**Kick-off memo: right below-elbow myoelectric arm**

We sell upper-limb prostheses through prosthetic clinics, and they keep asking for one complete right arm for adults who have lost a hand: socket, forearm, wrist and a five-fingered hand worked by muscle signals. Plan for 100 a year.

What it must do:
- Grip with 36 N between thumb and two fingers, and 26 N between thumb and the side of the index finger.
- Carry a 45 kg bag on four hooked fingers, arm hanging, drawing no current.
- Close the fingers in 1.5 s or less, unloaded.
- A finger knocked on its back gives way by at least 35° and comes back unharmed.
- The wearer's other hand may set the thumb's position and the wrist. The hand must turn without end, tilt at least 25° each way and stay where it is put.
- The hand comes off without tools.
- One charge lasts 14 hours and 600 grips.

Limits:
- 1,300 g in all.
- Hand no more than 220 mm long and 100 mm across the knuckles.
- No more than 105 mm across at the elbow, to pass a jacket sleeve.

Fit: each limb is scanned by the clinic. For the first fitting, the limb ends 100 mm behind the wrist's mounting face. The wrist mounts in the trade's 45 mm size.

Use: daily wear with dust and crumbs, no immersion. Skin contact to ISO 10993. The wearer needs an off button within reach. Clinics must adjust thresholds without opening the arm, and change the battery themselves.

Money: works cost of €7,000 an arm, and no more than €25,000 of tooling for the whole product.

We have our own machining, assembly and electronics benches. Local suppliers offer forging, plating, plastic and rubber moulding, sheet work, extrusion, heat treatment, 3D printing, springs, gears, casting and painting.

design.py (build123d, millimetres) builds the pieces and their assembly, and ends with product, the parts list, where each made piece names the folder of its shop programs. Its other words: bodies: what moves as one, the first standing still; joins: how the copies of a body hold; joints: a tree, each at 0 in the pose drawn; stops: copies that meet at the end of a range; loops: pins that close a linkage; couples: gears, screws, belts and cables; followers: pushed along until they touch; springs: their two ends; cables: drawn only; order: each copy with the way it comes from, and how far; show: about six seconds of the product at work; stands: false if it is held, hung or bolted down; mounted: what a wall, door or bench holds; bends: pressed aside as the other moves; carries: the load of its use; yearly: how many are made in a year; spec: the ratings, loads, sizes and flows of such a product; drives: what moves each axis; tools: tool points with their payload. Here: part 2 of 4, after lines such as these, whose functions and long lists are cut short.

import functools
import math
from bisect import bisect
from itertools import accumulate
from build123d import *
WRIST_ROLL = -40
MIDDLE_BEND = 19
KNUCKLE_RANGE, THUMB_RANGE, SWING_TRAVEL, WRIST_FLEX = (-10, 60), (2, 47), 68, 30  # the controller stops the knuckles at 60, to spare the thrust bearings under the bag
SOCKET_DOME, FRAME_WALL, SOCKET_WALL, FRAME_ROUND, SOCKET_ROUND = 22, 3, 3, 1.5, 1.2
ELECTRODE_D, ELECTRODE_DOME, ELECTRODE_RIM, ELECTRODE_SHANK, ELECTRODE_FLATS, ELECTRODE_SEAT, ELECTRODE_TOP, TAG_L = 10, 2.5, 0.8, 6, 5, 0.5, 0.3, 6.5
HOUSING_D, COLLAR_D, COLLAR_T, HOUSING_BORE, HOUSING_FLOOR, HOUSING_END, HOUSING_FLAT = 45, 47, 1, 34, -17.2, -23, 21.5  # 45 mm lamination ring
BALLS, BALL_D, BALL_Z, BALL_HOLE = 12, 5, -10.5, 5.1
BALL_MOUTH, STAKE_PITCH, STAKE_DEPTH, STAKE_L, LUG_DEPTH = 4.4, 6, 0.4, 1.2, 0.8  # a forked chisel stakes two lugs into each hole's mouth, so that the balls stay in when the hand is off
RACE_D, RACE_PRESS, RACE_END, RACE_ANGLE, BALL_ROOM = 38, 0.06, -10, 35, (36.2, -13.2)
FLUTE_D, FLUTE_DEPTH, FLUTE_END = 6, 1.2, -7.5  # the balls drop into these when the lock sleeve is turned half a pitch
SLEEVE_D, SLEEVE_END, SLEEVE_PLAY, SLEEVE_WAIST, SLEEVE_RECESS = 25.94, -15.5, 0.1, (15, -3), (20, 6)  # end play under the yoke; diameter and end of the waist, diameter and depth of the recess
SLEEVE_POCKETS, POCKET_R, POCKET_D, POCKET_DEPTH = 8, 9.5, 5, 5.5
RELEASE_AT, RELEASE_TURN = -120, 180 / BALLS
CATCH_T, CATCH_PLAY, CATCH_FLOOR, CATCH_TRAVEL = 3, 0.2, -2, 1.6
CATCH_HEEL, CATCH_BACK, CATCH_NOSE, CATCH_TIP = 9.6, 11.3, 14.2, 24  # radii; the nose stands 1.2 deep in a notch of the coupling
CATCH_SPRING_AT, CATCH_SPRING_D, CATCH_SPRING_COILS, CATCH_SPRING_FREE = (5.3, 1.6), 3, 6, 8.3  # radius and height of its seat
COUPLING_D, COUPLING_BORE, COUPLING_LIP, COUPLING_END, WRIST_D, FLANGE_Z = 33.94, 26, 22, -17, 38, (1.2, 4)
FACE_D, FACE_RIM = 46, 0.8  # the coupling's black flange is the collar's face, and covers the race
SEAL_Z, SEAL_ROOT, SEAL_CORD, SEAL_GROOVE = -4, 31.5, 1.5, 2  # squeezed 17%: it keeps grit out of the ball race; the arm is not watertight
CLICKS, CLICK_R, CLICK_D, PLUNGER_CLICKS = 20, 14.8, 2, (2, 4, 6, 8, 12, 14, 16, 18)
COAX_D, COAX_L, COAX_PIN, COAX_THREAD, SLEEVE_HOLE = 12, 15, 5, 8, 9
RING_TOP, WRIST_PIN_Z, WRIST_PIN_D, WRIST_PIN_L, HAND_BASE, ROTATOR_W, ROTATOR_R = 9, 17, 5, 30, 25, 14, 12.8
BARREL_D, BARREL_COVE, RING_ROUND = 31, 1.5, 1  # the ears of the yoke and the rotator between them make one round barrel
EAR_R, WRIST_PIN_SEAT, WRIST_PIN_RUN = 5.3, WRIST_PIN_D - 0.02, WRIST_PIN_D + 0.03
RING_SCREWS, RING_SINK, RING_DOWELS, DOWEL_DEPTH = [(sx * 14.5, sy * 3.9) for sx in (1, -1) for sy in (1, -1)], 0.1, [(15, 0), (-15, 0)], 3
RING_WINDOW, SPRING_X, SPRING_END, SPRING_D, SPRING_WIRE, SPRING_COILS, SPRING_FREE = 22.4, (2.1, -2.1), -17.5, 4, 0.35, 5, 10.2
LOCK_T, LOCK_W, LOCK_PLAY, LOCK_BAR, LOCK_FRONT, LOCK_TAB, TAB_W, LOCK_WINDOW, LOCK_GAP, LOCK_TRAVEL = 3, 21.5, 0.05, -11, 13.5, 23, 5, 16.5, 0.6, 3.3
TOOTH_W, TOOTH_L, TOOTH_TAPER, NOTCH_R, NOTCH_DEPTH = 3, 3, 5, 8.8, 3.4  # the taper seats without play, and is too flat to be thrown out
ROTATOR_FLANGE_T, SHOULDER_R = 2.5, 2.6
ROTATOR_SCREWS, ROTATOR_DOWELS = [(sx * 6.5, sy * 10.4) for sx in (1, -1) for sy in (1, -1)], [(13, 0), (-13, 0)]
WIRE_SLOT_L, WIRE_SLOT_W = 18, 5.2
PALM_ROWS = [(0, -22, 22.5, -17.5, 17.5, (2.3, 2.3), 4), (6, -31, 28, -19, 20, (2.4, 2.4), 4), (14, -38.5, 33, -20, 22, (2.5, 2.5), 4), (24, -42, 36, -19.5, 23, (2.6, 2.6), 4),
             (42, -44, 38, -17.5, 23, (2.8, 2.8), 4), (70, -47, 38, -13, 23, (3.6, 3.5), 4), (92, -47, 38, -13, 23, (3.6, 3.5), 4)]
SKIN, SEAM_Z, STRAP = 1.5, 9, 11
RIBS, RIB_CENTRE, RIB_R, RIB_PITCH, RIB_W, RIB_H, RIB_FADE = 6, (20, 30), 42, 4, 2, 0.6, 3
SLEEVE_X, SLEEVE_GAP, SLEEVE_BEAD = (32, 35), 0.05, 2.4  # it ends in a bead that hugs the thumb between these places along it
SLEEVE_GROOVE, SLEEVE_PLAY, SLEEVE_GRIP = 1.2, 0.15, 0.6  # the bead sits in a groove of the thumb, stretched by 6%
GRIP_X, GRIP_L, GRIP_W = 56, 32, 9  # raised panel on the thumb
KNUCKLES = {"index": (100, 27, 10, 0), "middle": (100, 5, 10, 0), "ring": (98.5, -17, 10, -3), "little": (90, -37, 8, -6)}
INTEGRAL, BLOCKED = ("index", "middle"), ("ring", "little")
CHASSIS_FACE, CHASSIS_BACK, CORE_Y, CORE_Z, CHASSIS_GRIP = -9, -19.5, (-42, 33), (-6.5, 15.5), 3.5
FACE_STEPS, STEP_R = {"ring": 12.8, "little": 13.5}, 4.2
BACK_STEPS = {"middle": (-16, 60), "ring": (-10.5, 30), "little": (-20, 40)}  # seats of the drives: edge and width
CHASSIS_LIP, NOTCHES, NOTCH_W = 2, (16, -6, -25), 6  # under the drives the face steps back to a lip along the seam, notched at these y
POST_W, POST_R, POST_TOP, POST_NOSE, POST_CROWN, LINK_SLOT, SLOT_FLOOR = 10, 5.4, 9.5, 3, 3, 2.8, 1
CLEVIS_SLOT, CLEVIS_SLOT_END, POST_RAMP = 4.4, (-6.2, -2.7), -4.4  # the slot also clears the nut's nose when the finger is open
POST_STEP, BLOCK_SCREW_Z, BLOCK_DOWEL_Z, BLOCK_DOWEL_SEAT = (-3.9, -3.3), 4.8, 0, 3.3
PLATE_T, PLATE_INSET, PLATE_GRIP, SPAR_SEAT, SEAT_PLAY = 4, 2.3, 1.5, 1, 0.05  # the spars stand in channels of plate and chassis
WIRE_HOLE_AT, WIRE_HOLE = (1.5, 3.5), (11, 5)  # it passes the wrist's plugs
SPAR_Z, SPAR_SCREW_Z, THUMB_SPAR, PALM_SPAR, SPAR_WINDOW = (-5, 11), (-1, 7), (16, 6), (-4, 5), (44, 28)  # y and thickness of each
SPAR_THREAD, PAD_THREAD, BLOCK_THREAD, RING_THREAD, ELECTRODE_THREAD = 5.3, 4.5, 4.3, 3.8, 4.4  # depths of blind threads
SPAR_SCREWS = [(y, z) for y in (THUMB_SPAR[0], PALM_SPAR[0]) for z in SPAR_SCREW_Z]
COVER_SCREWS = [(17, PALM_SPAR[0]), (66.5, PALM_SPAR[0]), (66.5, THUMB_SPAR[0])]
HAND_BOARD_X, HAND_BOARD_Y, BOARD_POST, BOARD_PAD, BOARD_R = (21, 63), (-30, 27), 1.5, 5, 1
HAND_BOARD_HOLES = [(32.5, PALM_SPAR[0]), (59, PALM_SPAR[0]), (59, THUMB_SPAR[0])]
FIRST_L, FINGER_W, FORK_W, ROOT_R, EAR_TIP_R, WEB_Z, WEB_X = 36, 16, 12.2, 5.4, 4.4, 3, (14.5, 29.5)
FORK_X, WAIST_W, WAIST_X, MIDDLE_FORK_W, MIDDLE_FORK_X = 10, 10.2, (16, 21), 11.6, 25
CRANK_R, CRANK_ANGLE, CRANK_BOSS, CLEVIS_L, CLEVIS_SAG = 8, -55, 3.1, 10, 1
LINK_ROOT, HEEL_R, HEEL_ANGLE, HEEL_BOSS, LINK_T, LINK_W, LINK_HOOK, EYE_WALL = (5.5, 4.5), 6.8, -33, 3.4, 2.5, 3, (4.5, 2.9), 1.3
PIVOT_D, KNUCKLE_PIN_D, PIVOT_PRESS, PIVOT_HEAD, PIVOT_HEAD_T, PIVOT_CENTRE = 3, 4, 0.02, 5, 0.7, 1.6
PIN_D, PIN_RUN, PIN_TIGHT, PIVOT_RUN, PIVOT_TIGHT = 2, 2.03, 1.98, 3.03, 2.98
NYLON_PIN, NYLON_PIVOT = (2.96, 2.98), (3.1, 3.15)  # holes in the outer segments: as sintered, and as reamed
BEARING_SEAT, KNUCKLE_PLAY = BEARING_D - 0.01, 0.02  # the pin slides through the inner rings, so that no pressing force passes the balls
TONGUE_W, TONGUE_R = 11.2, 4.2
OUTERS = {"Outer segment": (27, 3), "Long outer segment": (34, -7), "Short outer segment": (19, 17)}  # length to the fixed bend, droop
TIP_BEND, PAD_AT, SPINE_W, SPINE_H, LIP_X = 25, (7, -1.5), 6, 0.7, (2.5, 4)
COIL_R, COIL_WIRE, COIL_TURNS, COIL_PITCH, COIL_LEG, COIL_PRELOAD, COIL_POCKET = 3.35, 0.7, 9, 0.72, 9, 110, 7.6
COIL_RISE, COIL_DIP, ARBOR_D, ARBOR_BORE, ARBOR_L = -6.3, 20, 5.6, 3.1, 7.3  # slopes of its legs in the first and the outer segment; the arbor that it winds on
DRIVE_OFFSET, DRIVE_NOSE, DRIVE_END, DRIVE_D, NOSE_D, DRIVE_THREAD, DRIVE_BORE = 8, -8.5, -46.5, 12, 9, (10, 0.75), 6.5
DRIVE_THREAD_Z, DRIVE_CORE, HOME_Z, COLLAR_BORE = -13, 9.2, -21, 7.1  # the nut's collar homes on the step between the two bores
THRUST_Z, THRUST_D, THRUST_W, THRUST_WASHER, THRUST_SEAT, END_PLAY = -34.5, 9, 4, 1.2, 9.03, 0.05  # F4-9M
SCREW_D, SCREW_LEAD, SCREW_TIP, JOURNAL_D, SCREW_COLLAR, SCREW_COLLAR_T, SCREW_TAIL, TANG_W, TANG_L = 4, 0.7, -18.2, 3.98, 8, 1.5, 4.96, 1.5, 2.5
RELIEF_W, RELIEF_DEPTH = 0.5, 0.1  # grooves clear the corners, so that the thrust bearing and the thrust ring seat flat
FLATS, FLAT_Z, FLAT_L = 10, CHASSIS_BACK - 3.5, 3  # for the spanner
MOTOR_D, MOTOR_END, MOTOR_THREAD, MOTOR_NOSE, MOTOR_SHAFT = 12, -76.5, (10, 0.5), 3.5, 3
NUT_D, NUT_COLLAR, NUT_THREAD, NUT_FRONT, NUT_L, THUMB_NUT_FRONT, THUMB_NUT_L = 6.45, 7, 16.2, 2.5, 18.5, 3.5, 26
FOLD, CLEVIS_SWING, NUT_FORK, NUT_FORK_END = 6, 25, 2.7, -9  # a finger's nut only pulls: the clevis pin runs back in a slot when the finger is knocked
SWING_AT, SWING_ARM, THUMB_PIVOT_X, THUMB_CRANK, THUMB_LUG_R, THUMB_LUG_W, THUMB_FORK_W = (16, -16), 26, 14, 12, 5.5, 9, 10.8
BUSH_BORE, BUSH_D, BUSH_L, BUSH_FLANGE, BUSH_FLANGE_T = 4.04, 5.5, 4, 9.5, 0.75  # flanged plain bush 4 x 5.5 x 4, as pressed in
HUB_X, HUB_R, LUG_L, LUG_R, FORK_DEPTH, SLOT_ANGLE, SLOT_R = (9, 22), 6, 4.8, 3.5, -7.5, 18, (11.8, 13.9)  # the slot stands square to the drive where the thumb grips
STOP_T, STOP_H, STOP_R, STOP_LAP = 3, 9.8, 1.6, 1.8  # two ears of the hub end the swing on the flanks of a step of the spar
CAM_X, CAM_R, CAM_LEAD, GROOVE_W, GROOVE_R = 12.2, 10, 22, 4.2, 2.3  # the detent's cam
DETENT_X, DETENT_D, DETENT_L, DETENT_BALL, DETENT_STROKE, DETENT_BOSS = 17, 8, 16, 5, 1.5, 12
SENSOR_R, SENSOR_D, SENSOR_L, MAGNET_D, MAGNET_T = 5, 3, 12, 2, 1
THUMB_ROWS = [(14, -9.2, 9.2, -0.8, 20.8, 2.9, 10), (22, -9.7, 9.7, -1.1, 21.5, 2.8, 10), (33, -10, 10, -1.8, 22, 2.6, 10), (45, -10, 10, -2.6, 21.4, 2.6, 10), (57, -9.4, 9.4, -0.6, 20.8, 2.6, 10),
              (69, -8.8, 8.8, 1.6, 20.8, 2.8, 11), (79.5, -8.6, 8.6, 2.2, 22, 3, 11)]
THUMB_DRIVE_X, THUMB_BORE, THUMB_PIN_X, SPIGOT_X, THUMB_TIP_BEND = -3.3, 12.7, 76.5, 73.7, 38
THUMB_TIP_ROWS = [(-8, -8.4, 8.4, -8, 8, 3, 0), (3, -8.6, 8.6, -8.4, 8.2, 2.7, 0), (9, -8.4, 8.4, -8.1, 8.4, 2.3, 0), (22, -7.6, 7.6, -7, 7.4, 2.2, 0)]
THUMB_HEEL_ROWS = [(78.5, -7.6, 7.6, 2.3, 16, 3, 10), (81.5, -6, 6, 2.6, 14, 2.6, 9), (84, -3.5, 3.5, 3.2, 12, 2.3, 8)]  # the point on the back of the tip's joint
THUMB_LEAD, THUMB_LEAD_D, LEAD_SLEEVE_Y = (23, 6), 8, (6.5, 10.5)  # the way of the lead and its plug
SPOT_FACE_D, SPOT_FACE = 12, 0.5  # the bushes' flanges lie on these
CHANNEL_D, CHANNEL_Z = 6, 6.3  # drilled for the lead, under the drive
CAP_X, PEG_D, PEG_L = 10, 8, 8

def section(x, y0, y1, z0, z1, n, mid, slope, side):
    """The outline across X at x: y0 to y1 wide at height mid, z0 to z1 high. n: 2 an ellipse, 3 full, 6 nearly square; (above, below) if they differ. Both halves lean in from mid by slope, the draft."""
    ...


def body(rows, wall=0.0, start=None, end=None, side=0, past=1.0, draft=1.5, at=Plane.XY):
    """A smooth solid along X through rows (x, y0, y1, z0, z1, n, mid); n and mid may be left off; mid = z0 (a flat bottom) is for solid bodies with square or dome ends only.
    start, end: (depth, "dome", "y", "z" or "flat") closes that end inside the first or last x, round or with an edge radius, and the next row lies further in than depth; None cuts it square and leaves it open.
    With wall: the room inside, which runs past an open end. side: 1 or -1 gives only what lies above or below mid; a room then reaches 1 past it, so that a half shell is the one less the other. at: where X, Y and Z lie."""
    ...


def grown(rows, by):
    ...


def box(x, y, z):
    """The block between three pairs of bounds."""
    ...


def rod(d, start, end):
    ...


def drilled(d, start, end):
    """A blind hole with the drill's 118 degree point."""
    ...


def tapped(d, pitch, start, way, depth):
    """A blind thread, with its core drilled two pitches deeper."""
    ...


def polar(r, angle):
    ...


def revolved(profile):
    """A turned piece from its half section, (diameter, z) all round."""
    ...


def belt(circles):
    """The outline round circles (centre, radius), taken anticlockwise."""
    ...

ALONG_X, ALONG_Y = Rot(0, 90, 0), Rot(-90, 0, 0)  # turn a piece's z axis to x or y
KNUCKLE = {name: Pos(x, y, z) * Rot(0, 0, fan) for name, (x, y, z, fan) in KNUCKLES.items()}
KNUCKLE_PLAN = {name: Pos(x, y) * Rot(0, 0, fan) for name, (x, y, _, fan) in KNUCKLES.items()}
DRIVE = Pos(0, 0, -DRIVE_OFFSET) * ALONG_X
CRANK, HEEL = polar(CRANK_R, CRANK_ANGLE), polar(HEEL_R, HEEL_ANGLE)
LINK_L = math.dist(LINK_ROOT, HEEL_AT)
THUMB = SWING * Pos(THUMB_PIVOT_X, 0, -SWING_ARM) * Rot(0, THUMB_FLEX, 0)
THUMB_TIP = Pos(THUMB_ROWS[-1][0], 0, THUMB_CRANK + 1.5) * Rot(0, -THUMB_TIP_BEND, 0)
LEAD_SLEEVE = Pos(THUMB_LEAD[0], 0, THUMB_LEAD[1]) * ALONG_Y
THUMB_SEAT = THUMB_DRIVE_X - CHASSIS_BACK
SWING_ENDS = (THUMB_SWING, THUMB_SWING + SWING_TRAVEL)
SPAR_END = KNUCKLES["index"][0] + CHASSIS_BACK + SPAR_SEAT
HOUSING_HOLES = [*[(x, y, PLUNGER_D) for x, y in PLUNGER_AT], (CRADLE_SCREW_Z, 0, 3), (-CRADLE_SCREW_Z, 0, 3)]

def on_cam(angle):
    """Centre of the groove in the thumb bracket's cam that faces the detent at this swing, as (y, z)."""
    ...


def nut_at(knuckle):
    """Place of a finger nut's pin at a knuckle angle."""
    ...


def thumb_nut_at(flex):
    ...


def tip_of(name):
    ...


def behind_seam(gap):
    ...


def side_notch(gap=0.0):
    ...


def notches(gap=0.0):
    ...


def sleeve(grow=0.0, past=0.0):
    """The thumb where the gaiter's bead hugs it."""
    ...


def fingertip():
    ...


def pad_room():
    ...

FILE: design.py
def outer_segment(name):
    length, droop = OUTERS[name]
    sink = lambda x: (x - 8) * math.tan(math.radians(droop))
    rows = [(0, -6, 6, -7.6, 4, 3, -2), (8, -7, 7, -8.4, 4.6, 2.8, -2), (length - 4, -7.2, 7.2, -8.4 - sink(length - 4), 4.2 - sink(length - 4), 2.6, -2.3 - sink(length - 4)),
            (length + 2, -6, 6, -7.6 - sink(length + 2), 2.4 - sink(length + 2), 2.6, -2.7 - sink(length + 2))]
    with BuildPart() as segment:
        add(body(rows, draft=0))
        add(body([(x, -SPINE_W / 2, SPINE_W / 2, mid, top + SPINE_H, 6, mid + 2) for x, _, _, _, top, _, mid in rows[:3]] + [(length + 1, -2, 2, rows[3][6], rows[3][4], 6, rows[3][6] + 2)], draft=0))
        with BuildSketch(Plane.XZ):  # the first segment's ears and walls pass here
            Circle(EAR_TIP_R + 0.6)
            Polygon((-8, 7), (2, 7), (5, 1), (11, -3), (17, -9), (17, -14), (-8, -14), align=None)
        extrude(amount=FINGER_W, both=True, mode=Mode.SUBTRACT)
        extrude(Plane.XZ * belt([((0, 0), TONGUE_R), (HEEL, HEEL_BOSS), ((17, -4 - sink(17)), 3), ((9, 0), 3.4)]), TONGUE_W / 2, both=True)
        add(tip_of(name) * (fingertip() - pad_room()))
        add(tip_of(name) * (Pos(0, 0, SPINE_H) * fingertip() & box(LIP_X, (-5, 5), (1, 9))))  # lip at the fixed bend
        roof, end = COIL_R + COIL_WIRE / 2, HEEL[0] + HEEL_BOSS + 2
        with BuildSketch(Plane.XZ):  # slot for the cross link
            Polygon((-6, 2), (-6, -12), (end, -12), (end, -1), (3, 2), align=None)
        extrude(amount=LINK_SLOT / 2 + 0.1, both=True, mode=Mode.SUBTRACT)
        with BuildSketch(Plane.XZ):  # nest of the spring, which goes in from behind
            Circle(roof + 0.3)
            Polygon((-8, 8), (-8, -12), (0.3, -12), (0.3, roof - 1.5), (COIL_LEG + 1, roof - 1.5), (COIL_LEG + 1, roof), (2.5, roof), (2.5, 8), align=None, rotation=-COIL_DIP)
        extrude(amount=COIL_POCKET / 2, both=True, mode=Mode.SUBTRACT)
        add([rod(NYLON_PIVOT[0], (0, -9, 0), (0, 9, 0)), rod(NYLON_PIN[0], (HEEL[0], -9, HEEL[1]), (HEEL[0], 9, HEEL[1]))], mode=Mode.SUBTRACT)
    return segment.part


def make_outer_segment():
    return outer_segment("Outer segment")


def make_long_outer_segment():
    return outer_segment("Long outer segment")


def make_short_outer_segment():
    return outer_segment("Short outer segment")


def make_finger_pad():
    with BuildPart() as pad:
        add(fingertip())
        add(pad_room(), mode=Mode.INTERSECT)
    return pad.part


# ---------------------------------------------------------------- thumb


def thumb_blank():
    """The thumb's body as cast, solid."""
    with BuildPart() as thumb:
        with BuildSketch(Plane.XY.offset(THUMB_CRANK)):
            with Locations((GRIP_X, 0)):
                SlotOverall(GRIP_L, GRIP_W)
        extrude(amount=max(row[4] for row in THUMB_ROWS) - THUMB_CRANK)
        add(body(grown(THUMB_ROWS, RIB_H), draft=0), mode=Mode.INTERSECT)
        add(body(THUMB_ROWS, draft=0))
        add(THUMB.inverse() * (sleeve(SKIN, SLEEVE_PLAY) - sleeve(-SLEEVE_GROOVE - SLEEVE_GAP, 1)), mode=Mode.SUBTRACT)
        with BuildSketch(Plane.XZ):
            Circle(THUMB_LUG_R)
            Polygon((0, -THUMB_LUG_R), (THUMB_SEAT + 8, 0), (THUMB_SEAT + 8, 4.5), (0, 4.5), align=None)
        extrude(amount=THUMB_LUG_W / 2 + SPOT_FACE, both=True)
    return thumb.part


def make_thumb_body():
    end = THUMB_ROWS[-1][0] + 1
    with BuildPart() as thumb:
        add(thumb_blank())
        add(drilled(CHANNEL_D, (end, 0, CHANNEL_Z), (THUMB_LEAD[0] - 2, 0, CHANNEL_Z)), mode=Mode.SUBTRACT)
        add(rod(THUMB_BORE, (end, 0, THUMB_CRANK), (THUMB_SEAT, 0, THUMB_CRANK)), mode=Mode.SUBTRACT)  # the drive seats on its flat floor
        add(rod(DRIVE_THREAD[0] + 0.1, (THUMB_ROWS[0][0] - 1, 0, THUMB_CRANK), (THUMB_SEAT + 1, 0, THUMB_CRANK)), mode=Mode.SUBTRACT)
        add([rod(BUSH_D, (0, -9, 0), (0, 9, 0)), rod(PIVOT_D, (THUMB_PIN_X, -12, THUMB_CRANK), (THUMB_PIN_X, 12, THUMB_CRANK))], mode=Mode.SUBTRACT)
        add([rod(SPOT_FACE_D, (0, side * THUMB_LUG_W / 2, 0), (0, side * THUMB_LUG_W, 0)) for side in (1, -1)], mode=Mode.SUBTRACT)
        add(LEAD_SLEEVE * drilled(THUMB_LEAD_D, (0, 0, 12), (0, 0, 0)), mode=Mode.SUBTRACT)  # the lead leaves here, under the gaiter
    return thumb.part


@functools.cache
def thumb_end():
    return body(THUMB_TIP_ROWS, end=(8, "dome"), draft=0)


def thumb_tip_blank():
    end = THUMB_ROWS[-1][0]
    with BuildPart() as tip:
        add(THUMB_TIP * (thumb_end() & box((-9, CAP_X), (-20, 20), (-20, 20))))
        add(body(THUMB_HEEL_ROWS, draft=0))
        add(box((0, end), (-20, 20), (-20, 40)), mode=Mode.SUBTRACT)
        add(rod(THUMB_BORE - 0.2, (SPIGOT_X, 0, THUMB_CRANK), (end + 2, 0, THUMB_CRANK)))
        add(rod(CHANNEL_D - 0.4, (SPIGOT_X, 0, CHANNEL_Z), (end, 0, CHANNEL_Z)))  # this key clocks it, and shuts the lead's channel
        add(THUMB_TIP * rod(PEG_D, (CAP_X - 1, 0, 0), (CAP_X + PEG_L, 0, 0)))
    return tip.part


def make_thumb_tip():
    with BuildPart() as tip:
        add(thumb_tip_blank())
        add(rod(PIVOT_D, (THUMB_PIN_X, -12, THUMB_CRANK), (THUMB_PIN_X, 12, THUMB_CRANK)), mode=Mode.SUBTRACT)
    return tip.part


def make_thumb_pad():
    with BuildPart() as pad:
        add(thumb_end())
        add(box((-9, CAP_X), (-20, 20), (-20, 20)), mode=Mode.SUBTRACT)
        add(rod(PEG_D + 0.1, (0, 0, 0), (CAP_X + PEG_L + 0.1, 0, 0)), mode=Mode.SUBTRACT)
    return pad.part


def make_thumb_bracket():
    hub = belt([((0, 0), HUB_R), ((3 - FINGER_W / 2, FORK_DEPTH), 3), ((FINGER_W / 2 - 3, FORK_DEPTH), 3)])
    slot_end = Vector(THUMB_PIVOT_X, -SWING_ARM) + polar(SLOT_R[1], 90 - SLOT_ANGLE)
    with BuildPart() as bracket:
        with BuildSketch(Plane.YZ.offset(HUB_X[0])):
            add(hub)
            with Locations((0, FORK_DEPTH)):
                Rectangle(FINGER_W, 30, align=(Align.CENTER, Align.MAX))
                RectangleRounded(THUMB_FORK_W, 40, 3.1, align=(Align.CENTER, Align.MAX), mode=Mode.SUBTRACT)
        extrude(amount=HUB_X[1] - HUB_X[0])
        with BuildSketch(Plane.XZ):
            add(belt([((THUMB_PIVOT_X, -SWING_ARM), THUMB_PIVOT_X - HUB_X[0]), ((HUB_X[1] - 3, slot_end.Y - 3), 3), ((HUB_X[1] - 3, 20), 3), ((HUB_X[0] + 3, 20), 3)]))
            with Locations((THUMB_PIVOT_X, -SWING_ARM)):
                Circle(KNUCKLE_PIN_D / 2, mode=Mode.SUBTRACT)
                with PolarLocations(sum(SLOT_R) / 2, 1, 90 - SLOT_ANGLE):
                    SlotCenterToCenter(SLOT_R[1] - SLOT_R[0], PIVOT_D + 0.06, mode=Mode.SUBTRACT)
        extrude(amount=FINGER_W, both=True, mode=Mode.INTERSECT)
        with BuildSketch(Plane.YZ.offset(HUB_X[0])):  # the stops
            add(hub)
            for side, angle in zip((-1, 1), SWING_ENDS):
                with Locations(Rot(0, 0, -angle) * Pos(side * (THUMB_SPAR[1] + STOP_T) / 2, 0)):
                    RectangleRounded(STOP_T, STOP_H, 0.4, align=(Align.CENTER, Align.MIN))
            roots = [Vector(side * (THUMB_SPAR[1] / 2 + out), HUB_R - 1).rotate(Axis.Z, -SWING_ENDS[side > 0]) for side, out in ((-1, 0), (1, 0), (1, STOP_T))]
            for root in roots:
                fillet(vertices().sort_by_distance(root)[0], STOP_R)
            add(hub, mode=Mode.SUBTRACT)
        extrude(amount=CAM_X - HUB_X[0])
        with BuildSketch(Plane.YZ.offset(CAM_X)):  # the cam, with a groove for each place of the thumb
            ends = [polar(CAM_R, 90 - angle) for angle in (SWING_ENDS[0] - CAM_LEAD, sum(SWING_ENDS) / 2, SWING_ENDS[1] + CAM_LEAD)]
            with BuildLine():
                ThreePointArc(*ends)
                Polyline(ends[2], (FINGER_W / 2 - 1, FORK_DEPTH), (0, 0), (-HUB_R + 0.5, 0), ends[0])
            make_face()
            with Locations(*map(on_cam, SWING_ENDS)):
                Circle(GROOVE_R, mode=Mode.SUBTRACT)
        extrude(amount=HUB_X[1] - CAM_X)
        add(rod(PIVOT_RUN, (0, 0, 0), (HUB_X[1] + 1, 0, 0)), mode=Mode.SUBTRACT)
        add(drilled(MAGNET_D + 0.1, (HUB_X[1], 0, SENSOR_R), (HUB_X[1] - MAGNET_T - 0.2, 0, SENSOR_R)), mode=Mode.SUBTRACT)
    return bracket.part


def dimple():
    return Solid.make_cone(0, CLICK_D, CLICK_D, Plane.XY.offset(-CLICK_D / 2))


# ---------------------------------------------------------------- links and pins of the fingers

CROSS_EYES, CLEVIS_EYES = (PIN_RUN, PIVOT_RUN), (PIN_TIGHT, PIVOT_RUN)


def flat_link(length, knee, holes):
    with BuildPart() as link:
        with BuildSketch():
            add(belt([((0, 0), LINK_W / 2), (knee, LINK_W / 2)]))
            add(belt([(knee, LINK_W / 2), ((length, 0), LINK_W / 2)]))
            for x, d in zip((0, length), holes):
                with Locations((x, 0)):
                    Circle(round(d) / 2 + EYE_WALL)
                    Circle(d / 2, mode=Mode.SUBTRACT)
        extrude(amount=LINK_T)
    return link.part


def make_cross_link():
    return flat_link(LINK_L, (LINK_L - LINK_HOOK[0], -LINK_HOOK[1]), CROSS_EYES)


def make_clevis_link():
    return flat_link(CLEVIS_L, (CLEVIS_L / 2, -CLEVIS_SAG), CLEVIS_EYES)


def pin_outline(d, fork, play=0.0):
    """Knurled, and tight only in the cheek under its head."""
    cheek, shank = (fork - FINGER_W) / 2, d - play
    return [(PIVOT_HEAD - 0.6, PIVOT_HEAD_T), (PIVOT_HEAD, PIVOT_HEAD_T - 0.3), (PIVOT_HEAD, 0), (d + PIVOT_PRESS, 0), (d + PIVOT_PRESS, cheek), (shank, cheek), (shank, 0.4 - FINGER_W), (d - 0.4, -FINGER_W)]


PIVOT_PIN, KNUCKLE_PIN = pin_outline(PIVOT_D, MIDDLE_FORK_W), pin_outline(KNUCKLE_PIN_D, FORK_W, KNUCKLE_PLAY)


def headed_pin(outline):
    with BuildPart() as pin:
        add(revolved([(0, PIVOT_HEAD_T), *outline, (0, -FINGER_W)]))
        add(drilled(PIVOT_CENTRE, (0, 0, 1), (0, 0, -1)), mode=Mode.SUBTRACT)
    return pin.part


def make_pivot_pin():
    return headed_pin(PIVOT_PIN)


def make_knuckle_pin():
    return headed_pin(KNUCKLE_PIN)


COIL_WRAP = 360 * COIL_TURNS + MIDDLE_BEND + COIL_DIP - COIL_RISE


def coil_legs():
    """The return spring's legs: each one's tip and its root on the coil."""
    side = COIL_PITCH * COIL_WRAP / 360 / 2
    legs = []
    for y, bend, way in ((-side, COIL_RISE, -1), (side, MIDDLE_BEND + COIL_DIP, 1)):
        z, x = polar(COIL_R, bend)
        along, down = polar(way * COIL_LEG, bend)
        legs.append((Vector(x + along, y, z - down), Vector(x, y, z)))
    return legs


def make_return_spring():
    side = coil_legs()[1][1].Y + COIL_WIRE / 2
    with BuildPart() as spring:
        with BuildSketch(Plane.XZ):
            Circle(COIL_R + COIL_WIRE / 2 + 0.01)
            Circle(COIL_R - COIL_WIRE / 2 - 0.01, mode=Mode.SUBTRACT)
        extrude(amount=side + 0.01, both=True)
        add([rod(COIL_WIRE, tip, root) for tip, root in coil_legs()])
    return spring.part


def make_spring_arbor():
    return ring(ARBOR_BORE, ARBOR_D, -ARBOR_L / 2, ARBOR_L / 2)


# ---------------------------------------------------------------- linear drive

DRIVE_OUTSIDE = [(NOSE_D - 0.6, DRIVE_NOSE), (NOSE_D, DRIVE_NOSE - 0.3), (NOSE_D, DRIVE_THREAD_Z + 0.5), (DRIVE_THREAD[0], DRIVE_THREAD_Z), (DRIVE_THREAD[0], CHASSIS_BACK + 1.5),
                 (NOSE_D, CHASSIS_BACK + 1.5), (NOSE_D, CHASSIS_BACK), (DRIVE_D, CHASSIS_BACK), (DRIVE_D, DRIVE_END + 0.3), (DRIVE_D - 0.6, DRIVE_END)]
COLLAR_Z = (THRUST_Z - THRUST_W, THRUST_Z - THRUST_W - SCREW_COLLAR_T)
SCREW_END, RING_Z, MOTOR_CORE = COLLAR_Z[1] - TANG_L, (COLLAR_Z[1] - END_PLAY, DRIVE_END + MOTOR_NOSE), MOTOR_THREAD[0] - MOTOR_THREAD[1]

LEAD_SCREW = [(SCREW_D - 1, SCREW_TIP), (JOURNAL_D, SCREW_TIP - 0.5), (JOURNAL_D, COLLAR_Z[0]), (SCREW_COLLAR, COLLAR_Z[0]), (SCREW_COLLAR, COLLAR_Z[1]), (SCREW_TAIL, COLLAR_Z[1]), (SCREW_TAIL, SCREW_END)]
THRUST_RING = (round(SCREW_TAIL), MOTOR_CORE - 0.05)
SCREW_RELIEF = JOURNAL_D - 2 * RELIEF_DEPTH
SEAT_RELIEFS = {"ring": (MOTOR_CORE + 2 * RELIEF_DEPTH, RING_Z[0]), "bearing": (THRUST_SEAT + 2 * RELIEF_DEPTH, THRUST_Z)}  # diameter, and the step that it clears


def make_drive_housing():
    thread_end = RING_Z[1] + 1
    with BuildPart() as housing:
        add(revolved([*DRIVE_OUTSIDE, (MOTOR_THREAD[0], DRIVE_END), (MOTOR_THREAD[0], thread_end), (MOTOR_CORE, thread_end), (MOTOR_CORE, RING_Z[0]), (THRUST_SEAT, RING_Z[0]),
                      (THRUST_SEAT, THRUST_Z), (COLLAR_BORE, THRUST_Z), (COLLAR_BORE, HOME_Z), (DRIVE_BORE, HOME_Z), (DRIVE_BORE, DRIVE_NOSE)]))
        add([rod(d, (0, 0, step - RELIEF_W), (0, 0, step)) for d, step in SEAT_RELIEFS.values()], mode=Mode.SUBTRACT)
        with BuildSketch(Plane.XY.offset(FLAT_Z)):
            with GridLocations(1, FLATS + 2, 1, 2):
                Rectangle(DRIVE_D, 2)
        extrude(amount=-FLAT_L, mode=Mode.SUBTRACT)
    return housing.part


def make_lead_screw():
    with BuildPart() as screw:
        add(revolved([(0, SCREW_TIP), *LEAD_SCREW, (0, SCREW_END)]))
        with BuildSketch(Plane.XY.offset(COLLAR_Z[0])):
            Circle(SCREW_COLLAR / 2)
            Circle(SCREW_RELIEF / 2, mode=Mode.SUBTRACT)
        extrude(amount=RELIEF_W, mode=Mode.SUBTRACT)
        add(box((-4, 4), (-TANG_W / 2 - 0.05, TANG_W / 2 + 0.05), (SCREW_END, SCREW_END + TANG_L)), mode=Mode.SUBTRACT)  # takes the gearhead's tang
    return screw.part


def make_thrust_ring():
    """The gearhead's nose clamps it on a step of the housing; it carries the screw's tail, and takes a push on the screw."""
    return ring(*THRUST_RING, *RING_Z[::-1])


FINGER_NUT = (NUT_FRONT, NUT_L, HOME_Z - nut_at(KNUCKLE_RANGE[0]))  # front, length, and the face of the collar
THUMB_NUT = (THUMB_NUT_FRONT, THUMB_NUT_L, HOME_Z - THUMB_DRIVE_X + thumb_nut_at(THUMB_RANGE[1]))


def nut_outside(front, length, collar):
    return [(NUT_D - 1.2, front), (NUT_D, front - 0.6), (NUT_D, collar), (NUT_COLLAR, collar), (NUT_COLLAR, -length)]


def lead_nut(front, length, collar):
    """Its origin lies on its cross pin."""
    core = SCREW_D - SCREW_LEAD
    return revolved([*nut_outside(front, length, collar), (SCREW_D, -length), (SCREW_D, NUT_THREAD - length), (core, NUT_THREAD - length), (core, front)])


def make_finger_nut():
    with BuildPart() as nut:
        add(lead_nut(*FINGER_NUT))
        with BuildSketch(Plane.XZ):
            with Locations((0, -FOLD / 2)):
                SlotCenterToCenter(FOLD, PIN_D + 0.06, rotation=90)
        extrude(amount=NUT_D, both=True, mode=Mode.SUBTRACT)
        add(box((-5, 5), (-NUT_FORK / 2, NUT_FORK / 2), (NUT_FORK_END, 5)), mode=Mode.SUBTRACT)
    return nut.part


def make_thumb_nut():
    with BuildPart() as nut:
        add(lead_nut(*THUMB_NUT))
        add(rod(PIVOT_TIGHT, (0, -5, 0), (0, 5, 0)), mode=Mode.SUBTRACT)
    return nut.part


# ---------------------------------------------------------------- knuckle chassis and the frame of the palm


def post_outline():
    with BuildSketch() as side:
        add(belt([((0, 0), POST_R), (LINK_ROOT, POST_NOSE), ((-2, POST_TOP - 6), 6)]))
        Polygon((CHASSIS_BACK, -POST_R), (0, -POST_R), (-2, POST_TOP), (CHASSIS_BACK, POST_TOP), align=None)
    return side.sketch


def post(back):
    """A knuckle post from x = back to its nose, with the slots for the two links and the seat of two bearings."""
    with BuildPart() as piece:
        with BuildSketch(Plane.YZ.offset(back)):
            with Locations((0, POST_TOP)):
                front = Rectangle(POST_W, POST_TOP + POST_R, align=(Align.CENTER, Align.MAX))
            fillet(front.vertices().group_by(Axis.Y)[-1], POST_CROWN)
        extrude(amount=30)
        extrude(Plane.XZ * post_outline(), POST_W, both=True, mode=Mode.INTERSECT)
        add(box((SLOT_FLOOR, 20), (-LINK_SLOT / 2, LINK_SLOT / 2), (-20, 20)), mode=Mode.SUBTRACT)
        with BuildSketch(Plane.XY.offset(CLEVIS_SLOT_END[1])):
            SlotCenterToCenter(-2 * CLEVIS_SLOT_END[0], CLEVIS_SLOT)
        extrude(amount=-POST_R, mode=Mode.SUBTRACT)
        with BuildSketch(Plane.XZ):  # clears the drive's nose and the nut
            Polygon((back, POST_STEP[1]), (back, POST_STEP[1] - 3), (POST_RAMP + 3, POST_STEP[1] - 3), (POST_STEP[0], POST_STEP[1] + POST_RAMP - POST_STEP[0]), POST_STEP, align=None)
        extrude(amount=POST_W, both=True, mode=Mode.SUBTRACT)
        with BuildSketch(Plane.XZ):
            Circle(BEARING_SEAT / 2)
            with Locations(LINK_ROOT):
                Circle(PIN_TIGHT / 2)
        extrude(amount=POST_W, both=True, mode=Mode.SUBTRACT)
    return piece.part


def drive_way():
    """The hole that a drive screws into: its core runs on through the chassis."""
    return DRIVE * (rod(DRIVE_THREAD[0], (0, 0, CHASSIS_BACK - 1), (0, 0, DRIVE_THREAD_Z + 1.5)) + rod(DRIVE_CORE, (0, 0, CHASSIS_BACK), (0, 0, DRIVE_NOSE)))


def make_knuckle_block():
    with BuildPart() as block:
        add(post(CHASSIS_FACE))
        add(tapped(3, 0.5, (CHASSIS_FACE, 0, BLOCK_SCREW_Z), (1, 0, 0), BLOCK_THREAD), mode=Mode.SUBTRACT)
        add(drilled(PIN_RUN, (CHASSIS_FACE, 0, BLOCK_DOWEL_Z), (CHASSIS_FACE + DOWEL_DEPTH, 0, BLOCK_DOWEL_Z)), mode=Mode.SUBTRACT)
    return block.part


def chassis_blank():
    """The chassis before its holes and notches."""
    with BuildPart() as chassis:
        extrude(Face(section(60, *PALM_ROWS[-1][1:], 0, 0)), KNUCKLES["index"][0] + CHASSIS_FACE - 60, dir=(1, 0, 0))
        add(behind_seam(0) - side_notch(), mode=Mode.SUBTRACT)
        with BuildSketch(Plane.XY.offset(CORE_Z[0])):  # the core, under the covers, with a seat for each drive
            with Locations((60, CORE_Y[0])):
                Rectangle(29, CORE_Y[1] - CORE_Y[0], align=Align.MIN)
            for name, (side, width) in BACK_STEPS.items():
                with Locations(KNUCKLE_PLAN[name] * Pos(CHASSIS_BACK, side)):
                    RectangleRounded(40, width, STEP_R, align=(Align.MAX, Align.MIN), mode=Mode.SUBTRACT)
        extrude(amount=CORE_Z[1] - CORE_Z[0])
        with BuildSketch(Plane.XY.offset(-20)):  # the face steps back to the ring and little fingers
            for name, side in FACE_STEPS.items():
                with Locations(KNUCKLE_PLAN[name] * Pos(CHASSIS_FACE, side)):
                    RectangleRounded(40, 60, STEP_R, align=(Align.MIN, Align.MAX))
        extrude(amount=50, mode=Mode.SUBTRACT)
        add(box((60, 99), (-48, 39), (-20, CORE_Z[0])) - behind_seam(-CHASSIS_LIP), mode=Mode.SUBTRACT)
        add([KNUCKLE[name] * post(CHASSIS_FACE) for name in INTEGRAL])
    return chassis.part


def spar_seats(x0, x1):
    return [box((x0, x1), (y - (thickness + SEAT_PLAY) / 2, y + (thickness + SEAT_PLAY) / 2), (-20, 20)) for y, thickness in (THUMB_SPAR, PALM_SPAR)]


def make_knuckle_chassis():
    with BuildPart() as chassis:
        add(chassis_blank())
        add(notches(), mode=Mode.SUBTRACT)
        add([place * drive_way() for place in KNUCKLE.values()], mode=Mode.SUBTRACT)
        for name in BLOCKED:
            add(KNUCKLE[name] * rod(3.4, (CHASSIS_BACK - 1, 0, BLOCK_SCREW_Z), (CHASSIS_FACE + 1, 0, BLOCK_SCREW_Z)), mode=Mode.SUBTRACT)
            add(KNUCKLE[name] * drilled(PIN_TIGHT, (CHASSIS_FACE + 1, 0, BLOCK_DOWEL_Z), (CHASSIS_FACE - BLOCK_DOWEL_SEAT - 0.2, 0, BLOCK_DOWEL_Z)), mode=Mode.SUBTRACT)
        add(spar_seats(SPAR_END - 2 * SPAR_SEAT, SPAR_END), mode=Mode.SUBTRACT)
        add([rod(2.9, (SPAR_END - 1, y, z), (99, y, z)) + rod(5, (SPAR_END + CHASSIS_GRIP, y, z), (99, y, z)) for y, z in SPAR_SCREWS], mode=Mode.SUBTRACT)
    return chassis.part


def spar(y, thickness, lugs):
    """A bar from the wrist plate to the chassis, with pads for the board; lugs carry the thumb."""
    pads, step = [x for x, at in HAND_BOARD_HOLES if at == y], SWING_AT[1] + STOP_H - STOP_LAP
    with BuildPart() as bar:
        with BuildSketch(Plane.XZ.offset(-y)) as side:
            with Locations((PLATE_T, SPAR_Z[0])):
                Rectangle(SPAR_END - PLATE_T, SPAR_Z[1] - SPAR_Z[0], align=Align.MIN)
            with Locations(*[(x, SPAR_Z[1]) for x in pads]):
                Rectangle(BOARD_PAD, 2 * BOARD_POST)
            for x in lugs:
                with Locations((x, SPAR_Z[0])):
                    Rectangle(LUG_L, SPAR_Z[0] - SWING_AT[1] + LUG_R, align=(Align.MIN, Align.MAX))
            if lugs:  # the step that stops the swing
                with Locations((PLATE_T, step)):
                    Rectangle(DETENT_X - PLATE_T, SPAR_Z[0] - step, align=Align.MIN)
            fillet([v for v in side.vertices() if PLATE_T < v.X < SPAR_END and min(abs(v.Y - z) for z in (*SPAR_Z, step)) < 0.01], 1.3)
            with Locations((SPAR_WINDOW[0], 0.5)):
                SlotOverall(SPAR_WINDOW[1], 6, mode=Mode.SUBTRACT)
        extrude(amount=thickness / 2, both=True)
        add([tapped(2.5, 0.45, (x, y, z), (way, 0, 0), SPAR_THREAD) for x, way in ((PLATE_T, 1), (SPAR_END, -1)) for z in SPAR_SCREW_Z], mode=Mode.SUBTRACT)
        add([tapped(2, 0.4, (x, y, SPAR_Z[1] + BOARD_POST), (0, 0, -1), PAD_THREAD) for x in pads], mode=Mode.SUBTRACT)
        add([rod(2.4, (x, y, SPAR_Z[0] - 1), (x, y, SPAR_Z[1] + 1)) for x, at in COVER_SCREWS if at == y], mode=Mode.SUBTRACT)
    return bar.part


def make_palm_spar():
    return spar(*PALM_SPAR, [])


def make_thumb_spar():
    (y, thickness), (x0, x1), roof = THUMB_SPAR, (CAM_X - 0.3, HUB_X[1] + 0.2), SWING_AT[1] + CAM_R + 1.1
    with BuildPart() as bar:
        add(spar(*THUMB_SPAR, [PLATE_T, x1]))
        add(box((x0, x1), (y - DETENT_BOSS / 2, y + DETENT_BOSS / 2), (roof, SPAR_Z[1])))
        with BuildSketch(Plane.XZ.offset(-y)):  # the cam turns here
            with Locations((x0, roof)):
                RectangleRounded(x1 - x0, 12, 1.3, align=(Align.MIN, Align.MAX))
        extrude(amount=thickness / 2, both=True, mode=Mode.SUBTRACT)
        add(rod(PIVOT_TIGHT, (0, *SWING_AT), (40, *SWING_AT)), mode=Mode.SUBTRACT)
        add(rod(DETENT_D, (DETENT_X, y, SPAR_Z[0]), (DETENT_X, y, SPAR_Z[1] + 1)), mode=Mode.SUBTRACT)
        add(rod(SENSOR_D + 0.1, (x1 - 1, y, SWING_AT[1] + SENSOR_R), (40, y, SWING_AT[1] + SENSOR_R)), mode=Mode.SUBTRACT)
    return bar.part


def wire_hole(wall=0.0):
    with BuildPart() as hole:
        with BuildSketch(Plane.YZ):
            with Locations(WIRE_HOLE_AT):
                SlotOverall(WIRE_HOLE[0] - 2 * wall, WIRE_HOLE[1] - 2 * wall, rotation=90)
        extrude(amount=PLATE_T + SPAR_SEAT)
    return hole.part


def make_wrist_plate():
    back = PLATE_T + SPAR_SEAT
    with BuildPart() as plate:
        extrude(Face(section(0, *grown(PALM_ROWS, -PLATE_INSET)[0][1:], 0, 0)), back, dir=(1, 0, 0))
        add(spar_seats(PLATE_T, back), mode=Mode.SUBTRACT)
        add([rod(2.9, (0, y, z), (back, y, z)) + rod(5, (0, y, z), (PLATE_T - PLATE_GRIP, y, z)) for y, z in SPAR_SCREWS], mode=Mode.SUBTRACT)
        add([rod(d, (0, y, z), (back, y, z)) for d, holes in ((2.5, ROTATOR_SCREWS), (PIN_RUN, ROTATOR_DOWELS)) for z, y in holes], mode=Mode.SUBTRACT)
        add(wire_hole(), mode=Mode.SUBTRACT)
    return plate.part


# ---------------------------------------------------------------- wrist

BALL_R, SLEEVE_TOP, TAB_FLOOR = (SLEEVE_D + BALL_D) / 2, FLANGE_Z[1] - SLEEVE_PLAY, FLANGE_Z[0] - CATCH_PLAY
HOUSING_INSIDE = [(RACE_D + 0.6, COLLAR_T), (RACE_D, COLLAR_T - 0.3), (RACE_D, RACE_END), (BALL_ROOM[0], RACE_END), BALL_ROOM, (HOUSING_BORE, BALL_ROOM[1]), (HOUSING_BORE, HOUSING_FLOOR)]
RACE_APEX = BALL_Z + (BALL_D / 2 + 0.01) / math.sin(math.radians(RACE_ANGLE)) + BALL_R / math.tan(math.radians(RACE_ANGLE))  # of the cone that the balls run on
RACE_FLANK = [(HOUSING_BORE, RACE_APEX - HOUSING_BORE / 2 / math.tan(math.radians(RACE_ANGLE))), (2 * (RACE_APEX - RACE_END) * math.tan(math.radians(RACE_ANGLE)), RACE_END)]
RACE_INSIDE = [(HOUSING_BORE + 2, COLLAR_T), (HOUSING_BORE, COLLAR_T - 1.7), *RACE_FLANK]
RACE_OUTSIDE = [(RACE_D - 0.4, RACE_END), (RACE_D + RACE_PRESS, RACE_END + 0.8), (RACE_D + RACE_PRESS, COLLAR_T)]
HOUSING_OUTSIDE = [(COLLAR_D - 1, COLLAR_T), (COLLAR_D, COLLAR_T - 0.5), (COLLAR_D, 0), (HOUSING_D, 0), (HOUSING_D, HOUSING_END + 1), (HOUSING_D - 2, HOUSING_END)]
COUPLING_OUTSIDE = [(COUPLING_D - 1, COUPLING_END), (COUPLING_D, COUPLING_END + 0.5), (COUPLING_D, FLANGE_Z[0]), (FACE_D, FLANGE_Z[0]), (FACE_D, FLANGE_Z[0] + FACE_RIM), (WRIST_D, FLANGE_Z[1])]
COUPLING_INSIDE = [(COUPLING_BORE + 1, FLANGE_Z[1]), (COUPLING_BORE, FLANGE_Z[1] - 0.5), (COUPLING_BORE, SLEEVE_END), (COUPLING_LIP, SLEEVE_END), (COUPLING_LIP, COUPLING_END)]
SLEEVE_OUTSIDE = [(COUPLING_BORE - 2, SLEEVE_END), (SLEEVE_D, SLEEVE_END + 1.7), (SLEEVE_D, FLUTE_END), (SLEEVE_WAIST[0], FLUTE_END), SLEEVE_WAIST, (SLEEVE_D, SLEEVE_WAIST[1]), (SLEEVE_D, SLEEVE_TOP)]
SLEEVE_INSIDE = [(SLEEVE_RECESS[0], SLEEVE_END), (SLEEVE_RECESS[0], SLEEVE_END + SLEEVE_RECESS[1]), (COAX_D + 0.1, SLEEVE_END + SLEEVE_RECESS[1]), (COAX_D + 0.1, SLEEVE_END + COAX_L),
                 (SLEEVE_HOLE, SLEEVE_END + COAX_L), (SLEEVE_HOLE, SLEEVE_TOP)]
FLUTES = [polar((COUPLING_BORE + FLUTE_D) / 2 - FLUTE_DEPTH, 360 * k / BALLS - RELEASE_TURN) for k in range(BALLS)]
POCKETS = [polar(POCKET_R, RELEASE_AT + 360 * k / SLEEVE_POCKETS) for k in range(1, SLEEVE_POCKETS)]
RELEASE, CATCH_SLOT = Rot(0, 0, RELEASE_AT), CATCH_T + CATCH_PLAY
CATCH_WAY = [r + side * math.sqrt(CATCH_SLOT**2 - CATCH_T**2) / 2 for r, side in ((CATCH_HEEL - CATCH_TRAVEL, 1), (CATCH_NOSE, -1))]  # centres of its slot's ends
CATCH_SPRING, CATCH_SPRING_L = RELEASE * Pos(CATCH_SPRING_AT[0], 0, CATCH_SPRING_AT[1]) * ALONG_X, CATCH_BACK - CATCH_SPRING_AT[0]
BALL_WAYS = [Rot(0, 0, 360 * k / BALLS) * Pos(COUPLING_D / 2, 0, BALL_Z) * ALONG_X for k in range(BALLS)]
DIMPLES = [polar(CLICK_R, 360 * k / CLICKS + WRIST_ROLL) for k in range(CLICKS)]
EAR_TANGENT = 90 - WRIST_FLEX  # the ears fall away as far as the hand tilts
EAR_FOOT = (BARREL_D / 2, WRIST_PIN_Z + EAR_R / math.cos(math.radians(WRIST_FLEX)) - BARREL_D / 2 * math.tan(math.radians(WRIST_FLEX)))


def make_wrist_housing():
    with BuildPart() as housing:
        add(revolved([*HOUSING_OUTSIDE, (COAX_THREAD, HOUSING_END), (COAX_THREAD, HOUSING_FLOOR), *HOUSING_INSIDE[::-1]]))
        add(box((HOUSING_FLAT, HOUSING_D), (-9, 9), (HOUSING_END, 0)), mode=Mode.SUBTRACT)
        add([rod(d, (x, y, HOUSING_END), (x, y, HOUSING_FLOOR)) for x, y, d in HOUSING_HOLES], mode=Mode.SUBTRACT)
    return housing.part


def make_wrist_race():
    return revolved(RACE_INSIDE + RACE_OUTSIDE)


def catch_way():
    """The catch's slot in the lock sleeve and its notch in the coupling; its corners stop on the two round ends."""
    with BuildPart() as slot:
        with BuildSketch(Plane.XY.offset(CATCH_FLOOR)):
            add(belt([(polar(r, RELEASE_AT), CATCH_SLOT / 2) for r in CATCH_WAY]))
        extrude(amount=FLANGE_Z[1] - CATCH_FLOOR)
    return slot.part


def coupling_with(ball_hole):
    with BuildPart() as coupling:
        add(revolved(COUPLING_OUTSIDE + COUPLING_INSIDE))
        with BuildSketch(Plane.XY.offset(SEAL_Z)):
            Circle(WRIST_D)
            Circle(SEAL_ROOT / 2, mode=Mode.SUBTRACT)
        extrude(amount=SEAL_GROOVE / 2, both=True, mode=Mode.SUBTRACT)
        add([place * ball_hole for place in BALL_WAYS], mode=Mode.SUBTRACT)
        add([Pos(x, y, COUPLING_END) * Rot(180, 0, 0) * dimple() for x, y in DIMPLES], mode=Mode.SUBTRACT)
        add([tapped(2.5, 0.45, (x, y, FLANGE_Z[1]), (0, 0, -1), RING_THREAD) for x, y in RING_SCREWS], mode=Mode.SUBTRACT)
        add([drilled(PIN_TIGHT, (x, y, FLANGE_Z[1]), (x, y, FLANGE_Z[1] - DOWEL_DEPTH)) for x, y in RING_DOWELS], mode=Mode.SUBTRACT)
        with BuildSketch(Plane.XY.offset(TAB_FLOOR)):  # the catch's tab swings here, and stops on both flanks
            r = CATCH_T / 2 + 0.03
            add(belt([((0, 0), r), (polar(WRIST_D, RELEASE_AT), r), (polar(WRIST_D, RELEASE_AT + RELEASE_TURN), r)]))
        extrude(amount=FLANGE_Z[1] - TAB_FLOOR, mode=Mode.SUBTRACT)
        add(catch_way(), mode=Mode.SUBTRACT)
    return coupling.part


def coupling_blank():
    """The coupling before its holes are staked."""
    return coupling_with(rod(BALL_HOLE, (0, 0, 0), (0, 0, -BALL_D)))


def make_wrist_coupling():
    mouth, root = BALL_MOUTH / 2, BALL_HOLE / 2 + 0.05
    with BuildPart() as hole:
        add(rod(BALL_HOLE, (0, 0, 0.1), (0, 0, -BALL_D)))
        with BuildSketch(Plane.XZ):  # the lugs
            Polygon((mouth, 0.1), (mouth, -0.1), (root, -LUG_DEPTH), (root, 0.1), align=None)
            mirror(about=Plane.YZ)
        extrude(amount=STAKE_L / 2, both=True, mode=Mode.SUBTRACT)
        with BuildSketch(Plane.XZ):  # the chisel's marks
            with GridLocations(STAKE_PITCH, 1, 2, 1):
                Polygon((-STAKE_DEPTH - 0.1, 0.1), (0, -STAKE_DEPTH), (STAKE_DEPTH + 0.1, 0.1), align=None)
        extrude(amount=STAKE_L / 2, both=True)
    return coupling_with(hole.part)


def make_lock_sleeve():
    with BuildPart() as sleeve:
        add(revolved(SLEEVE_OUTSIDE + SLEEVE_INSIDE[::-1]))
        with BuildSketch(Plane.XY.offset(SLEEVE_END)):
            with Locations(*FLUTES):
                Circle(FLUTE_D / 2)
        extrude(amount=FLUTE_END - SLEEVE_END, mode=Mode.SUBTRACT)
        with BuildSketch(Plane.XY.offset(SLEEVE_TOP)):  # these save weight
            with Locations(*POCKETS):
                Circle(POCKET_D / 2)
        extrude(amount=-POCKET_DEPTH, mode=Mode.SUBTRACT)
        add(catch_way(), mode=Mode.SUBTRACT)
        add(CATCH_SPRING * rod(CATCH_SPRING_D + 0.1, (0, 0, 0), (0, 0, CATCH_SPRING_L)), mode=Mode.SUBTRACT)
    return sleeve.part


def make_release_catch():
    """x is the radius and y the height in the wrist."""
    foot, tab, top, heel = CATCH_FLOOR + CATCH_PLAY / 2, FLANGE_Z[0] + CATCH_PLAY, FLANGE_Z[1] - CATCH_PLAY / 2, CATCH_SPRING_AT[1] - CATCH_SPRING_D / 2 - CATCH_PLAY
    with BuildPart() as catch:
        with BuildSketch() as side:
            Polygon((CATCH_HEEL, foot), (CATCH_NOSE, foot), (CATCH_NOSE, tab), (CATCH_TIP, tab), (CATCH_TIP, top), (CATCH_BACK, top), (CATCH_BACK, heel), (CATCH_HEEL, heel), align=None)
            corners = side.vertices().sort_by(Axis.X)
            fillet(corners[:-2], 0.2)
            fillet(side.vertices().group_by(Axis.X)[-1], 0.8)
        extrude(amount=CATCH_T)
    return catch.part


def make_catch_spring():
    return ring(CATCH_SPRING_D - 2 * SPRING_WIRE, CATCH_SPRING_D, 0, CATCH_SPRING_L)


def make_wrist_yoke():
    base, gap = FLANGE_Z[1], ROTATOR_W / 2 + 0.1
    with BuildPart() as yoke:
        with BuildSketch(Plane.XZ) as turned:
            with Locations((0, base)):
                Rectangle(WRIST_D / 2, RING_TOP - base, align=Align.MIN)
                Rectangle(BARREL_D / 2, HAND_BASE - base, align=Align.MIN)
            for d, r in ((WRIST_D, RING_ROUND), (BARREL_D, BARREL_COVE)):
                fillet(turned.vertices().sort_by_distance((d / 2, RING_TOP))[0], r)
        revolve(axis=Axis.Z)
        with BuildSketch(Plane.XZ):  # the ears
            (x, z), (u, v) = EAR_FOOT, polar(EAR_R, EAR_TANGENT)
            Polygon((WRIST_D, 0), (x, z), (u, WRIST_PIN_Z + v), (-u, WRIST_PIN_Z + v), (-x, z), (-WRIST_D, 0), align=None)
            with Locations((0, WRIST_PIN_Z)):
                Circle(EAR_R)
                Circle(WRIST_PIN_RUN / 2, mode=Mode.SUBTRACT)
        extrude(amount=WRIST_D, both=True, mode=Mode.INTERSECT)
        add(box((-WRIST_D, WRIST_D), (-gap, gap), (RING_TOP, HAND_BASE)), mode=Mode.SUBTRACT)
        with BuildSketch(Plane.XY.offset(base)):
            RectangleRounded(RING_WINDOW, 2 * gap, 1.6)
        extrude(amount=RING_TOP - base, mode=Mode.SUBTRACT)
        with BuildSketch(Plane.XY.offset(base)):  # way of the lock plate
            with Locations((0, LOCK_BAR - LOCK_TRAVEL)):
                RectangleRounded(LOCK_W + LOCK_PLAY, LOCK_FRONT - LOCK_BAR + LOCK_TRAVEL + LOCK_GAP, 1.6, align=(Align.CENTER, Align.MIN))
            Rectangle(TAB_W + 0.5, WRIST_D, align=(Align.CENTER, Align.MIN))
        extrude(amount=LOCK_T + 2 * LOCK_PLAY, mode=Mode.SUBTRACT)
        with BuildSketch(Plane.XY.offset(base)):
            with Locations((0, SPRING_END)):
                RectangleRounded(2 * SPRING_X[0] + SPRING_D + 1.6, LOCK_BAR - SPRING_END + 1.2, 0.8, align=(Align.CENTER, Align.MIN))
        extrude(amount=SPRING_D + 0.2, mode=Mode.SUBTRACT)
        with Locations(*[(x, y, RING_TOP) for x, y in RING_SCREWS]):
            CounterSinkHole(2.9 / 2, 5.6 / 2 + RING_SINK, RING_TOP - base, 90)
        add([drilled(PIN_RUN, (x, y, base), (x, y, base + DOWEL_DEPTH + 0.3)) for x, y in RING_DOWELS], mode=Mode.SUBTRACT)
    return yoke.part


def lock_blank(width):
    face, lean = -ROTATOR_W / 2, math.tan(math.radians(TOOTH_TAPER))
    root, tip = face - LOCK_GAP, face + TOOTH_L
    with BuildPart() as plate:
        with BuildSketch():
            with Locations((0, LOCK_FRONT)):
                RectangleRounded(width, LOCK_FRONT - LOCK_BAR, 2, align=(Align.CENTER, Align.MAX))
            with Locations((0, LOCK_TAB)):
                RectangleRounded(TAB_W, LOCK_TAB - LOCK_FRONT + 3, 1.5, align=(Align.CENTER, Align.MAX))
            with Locations((0, root)):
                RectangleRounded(LOCK_WINDOW, -2 * root + LOCK_TRAVEL, 0.55, align=(Align.CENTER, Align.MIN), mode=Mode.SUBTRACT)
            Polygon(*[(side * (TOOTH_W / 2 - lean * (y - face)), y) for side, y in ((1, root), (1, tip), (-1, tip), (-1, root))], align=None)
            for y, reach, r in ((root, TOOTH_W, 0.55), (tip, TOOTH_W, 0.3), (LOCK_FRONT, TAB_W, 0.55)):
                fillet([v for v in vertices() if abs(v.Y - y) < 0.01 and abs(v.X) < reach], r)
        extrude(amount=LOCK_T)
    return plate.part


def make_lock_plate():
    return lock_blank(LOCK_W)


def make_lock_spring():
    with BuildPart() as spring:
        with BuildSketch():
            Circle(SPRING_D / 2)
            Circle(SPRING_D / 2 - SPRING_WIRE, mode=Mode.SUBTRACT)
        extrude(amount=LOCK_BAR - SPRING_END)
    return spring.part


def make_wrist_rotator():
    """Its origin lies on the flexion axis."""
    top, half = HAND_BASE - WRIST_PIN_Z, BARREL_D / 2 + 1
    apex = (RING_TOP - WRIST_PIN_Z) / math.cos(math.radians(WRIST_FLEX))
    shoulder = apex + half * math.tan(math.radians(WRIST_FLEX))
    with BuildPart() as rotator:
        with BuildSketch(Plane.XZ) as side:  # each shoulder lands on the yoke at an end of the range
            Circle(ROTATOR_R)
            Rectangle(2 * half, 2 * half, align=(Align.CENTER, Align.MIN), mode=Mode.SUBTRACT)
            Polygon((0, apex), (half, shoulder), (half, top), (-half, top), (-half, shoulder), align=None)
            fillet([v for v in side.vertices() if abs(math.hypot(v.X, v.Y) - ROTATOR_R) < 0.01 and -5 < v.Y < 0], SHOULDER_R)
        extrude(amount=ROTATOR_W / 2, both=True)
        with BuildSketch(Plane.XY.offset(top)):
            Rectangle(2 * half, 2 * half)
        extrude(amount=-ROTATOR_FLANGE_T)
        Cylinder(BARREL_D / 2, 2 * half, mode=Mode.INTERSECT)
        with BuildSketch(Plane.XZ.offset(ROTATOR_W / 2)):
            with PolarLocations(NOTCH_R + 5, 3, -90 - WRIST_FLEX, 3 * WRIST_FLEX):
                RectangleRounded(10, TOOTH_W, 1.1)
        extrude(amount=-NOTCH_DEPTH, taper=TOOTH_TAPER, mode=Mode.SUBTRACT)
        with BuildSketch():
            SlotOverall(WIRE_SLOT_L, WIRE_SLOT_W)
        extrude(amount=20, both=True, mode=Mode.SUBTRACT)
        add(rod(WRIST_PIN_SEAT, (0, -ROTATOR_W, 0), (0, ROTATOR_W, 0)), mode=Mode.SUBTRACT)
        add([drilled(PIN_TIGHT, (x, y, top), (x, y, top - DOWEL_DEPTH)) for x, y in ROTATOR_DOWELS], mode=Mode.SUBTRACT)
        with Locations(*[Pos(x, y, top - ROTATOR_FLANGE_T) * Rot(180, 0, 0) for x, y in ROTATOR_SCREWS]):
            CounterSinkHole(2.9 / 2, 5.6 / 2, 5, 90)
    return rotator.part


# ---------------------------------------------------------------- inside the forearm

ELECTRODE_FLOOR = -SOCKET_WALL - 2 * ELECTRODE_SEAT

def make_electrode():
    with BuildPart() as electrode:
        with BuildSketch(Plane.XZ):
            with BuildLine():
                rim = (ELECTRODE_D / 2, ELECTRODE_FLOOR - ELECTRODE_RIM)
                Polyline((0, ELECTRODE_FLOOR - ELECTRODE_DOME), (0, ELECTRODE_TOP), (ELECTRODE_SHANK / 2, ELECTRODE_TOP), (ELECTRODE_SHANK / 2, ELECTRODE_FLOOR), (ELECTRODE_D / 2, ELECTRODE_FLOOR), rim)
                TangentArc((0, ELECTRODE_FLOOR - ELECTRODE_DOME), rim, tangent=(1, 0))
            make_face()
        revolve(axis=Axis.Z)
        with BuildSketch(Plane.XY.offset(ELECTRODE_FLOOR)):  # two flats hold it while its screw is tightened
            with GridLocations(1, ELECTRODE_FLATS + 2, 1, 2):
                Rectangle(ELECTRODE_D, 2)
        extrude(amount=ELECTRODE_TOP - ELECTRODE_FLOOR, mode=Mode.SUBTRACT)
        add(tapped(3, 0.5, (0, 0, ELECTRODE_TOP), (0, 0, -1), ELECTRODE_THREAD), mode=Mode.SUBTRACT)
    return electrode.part
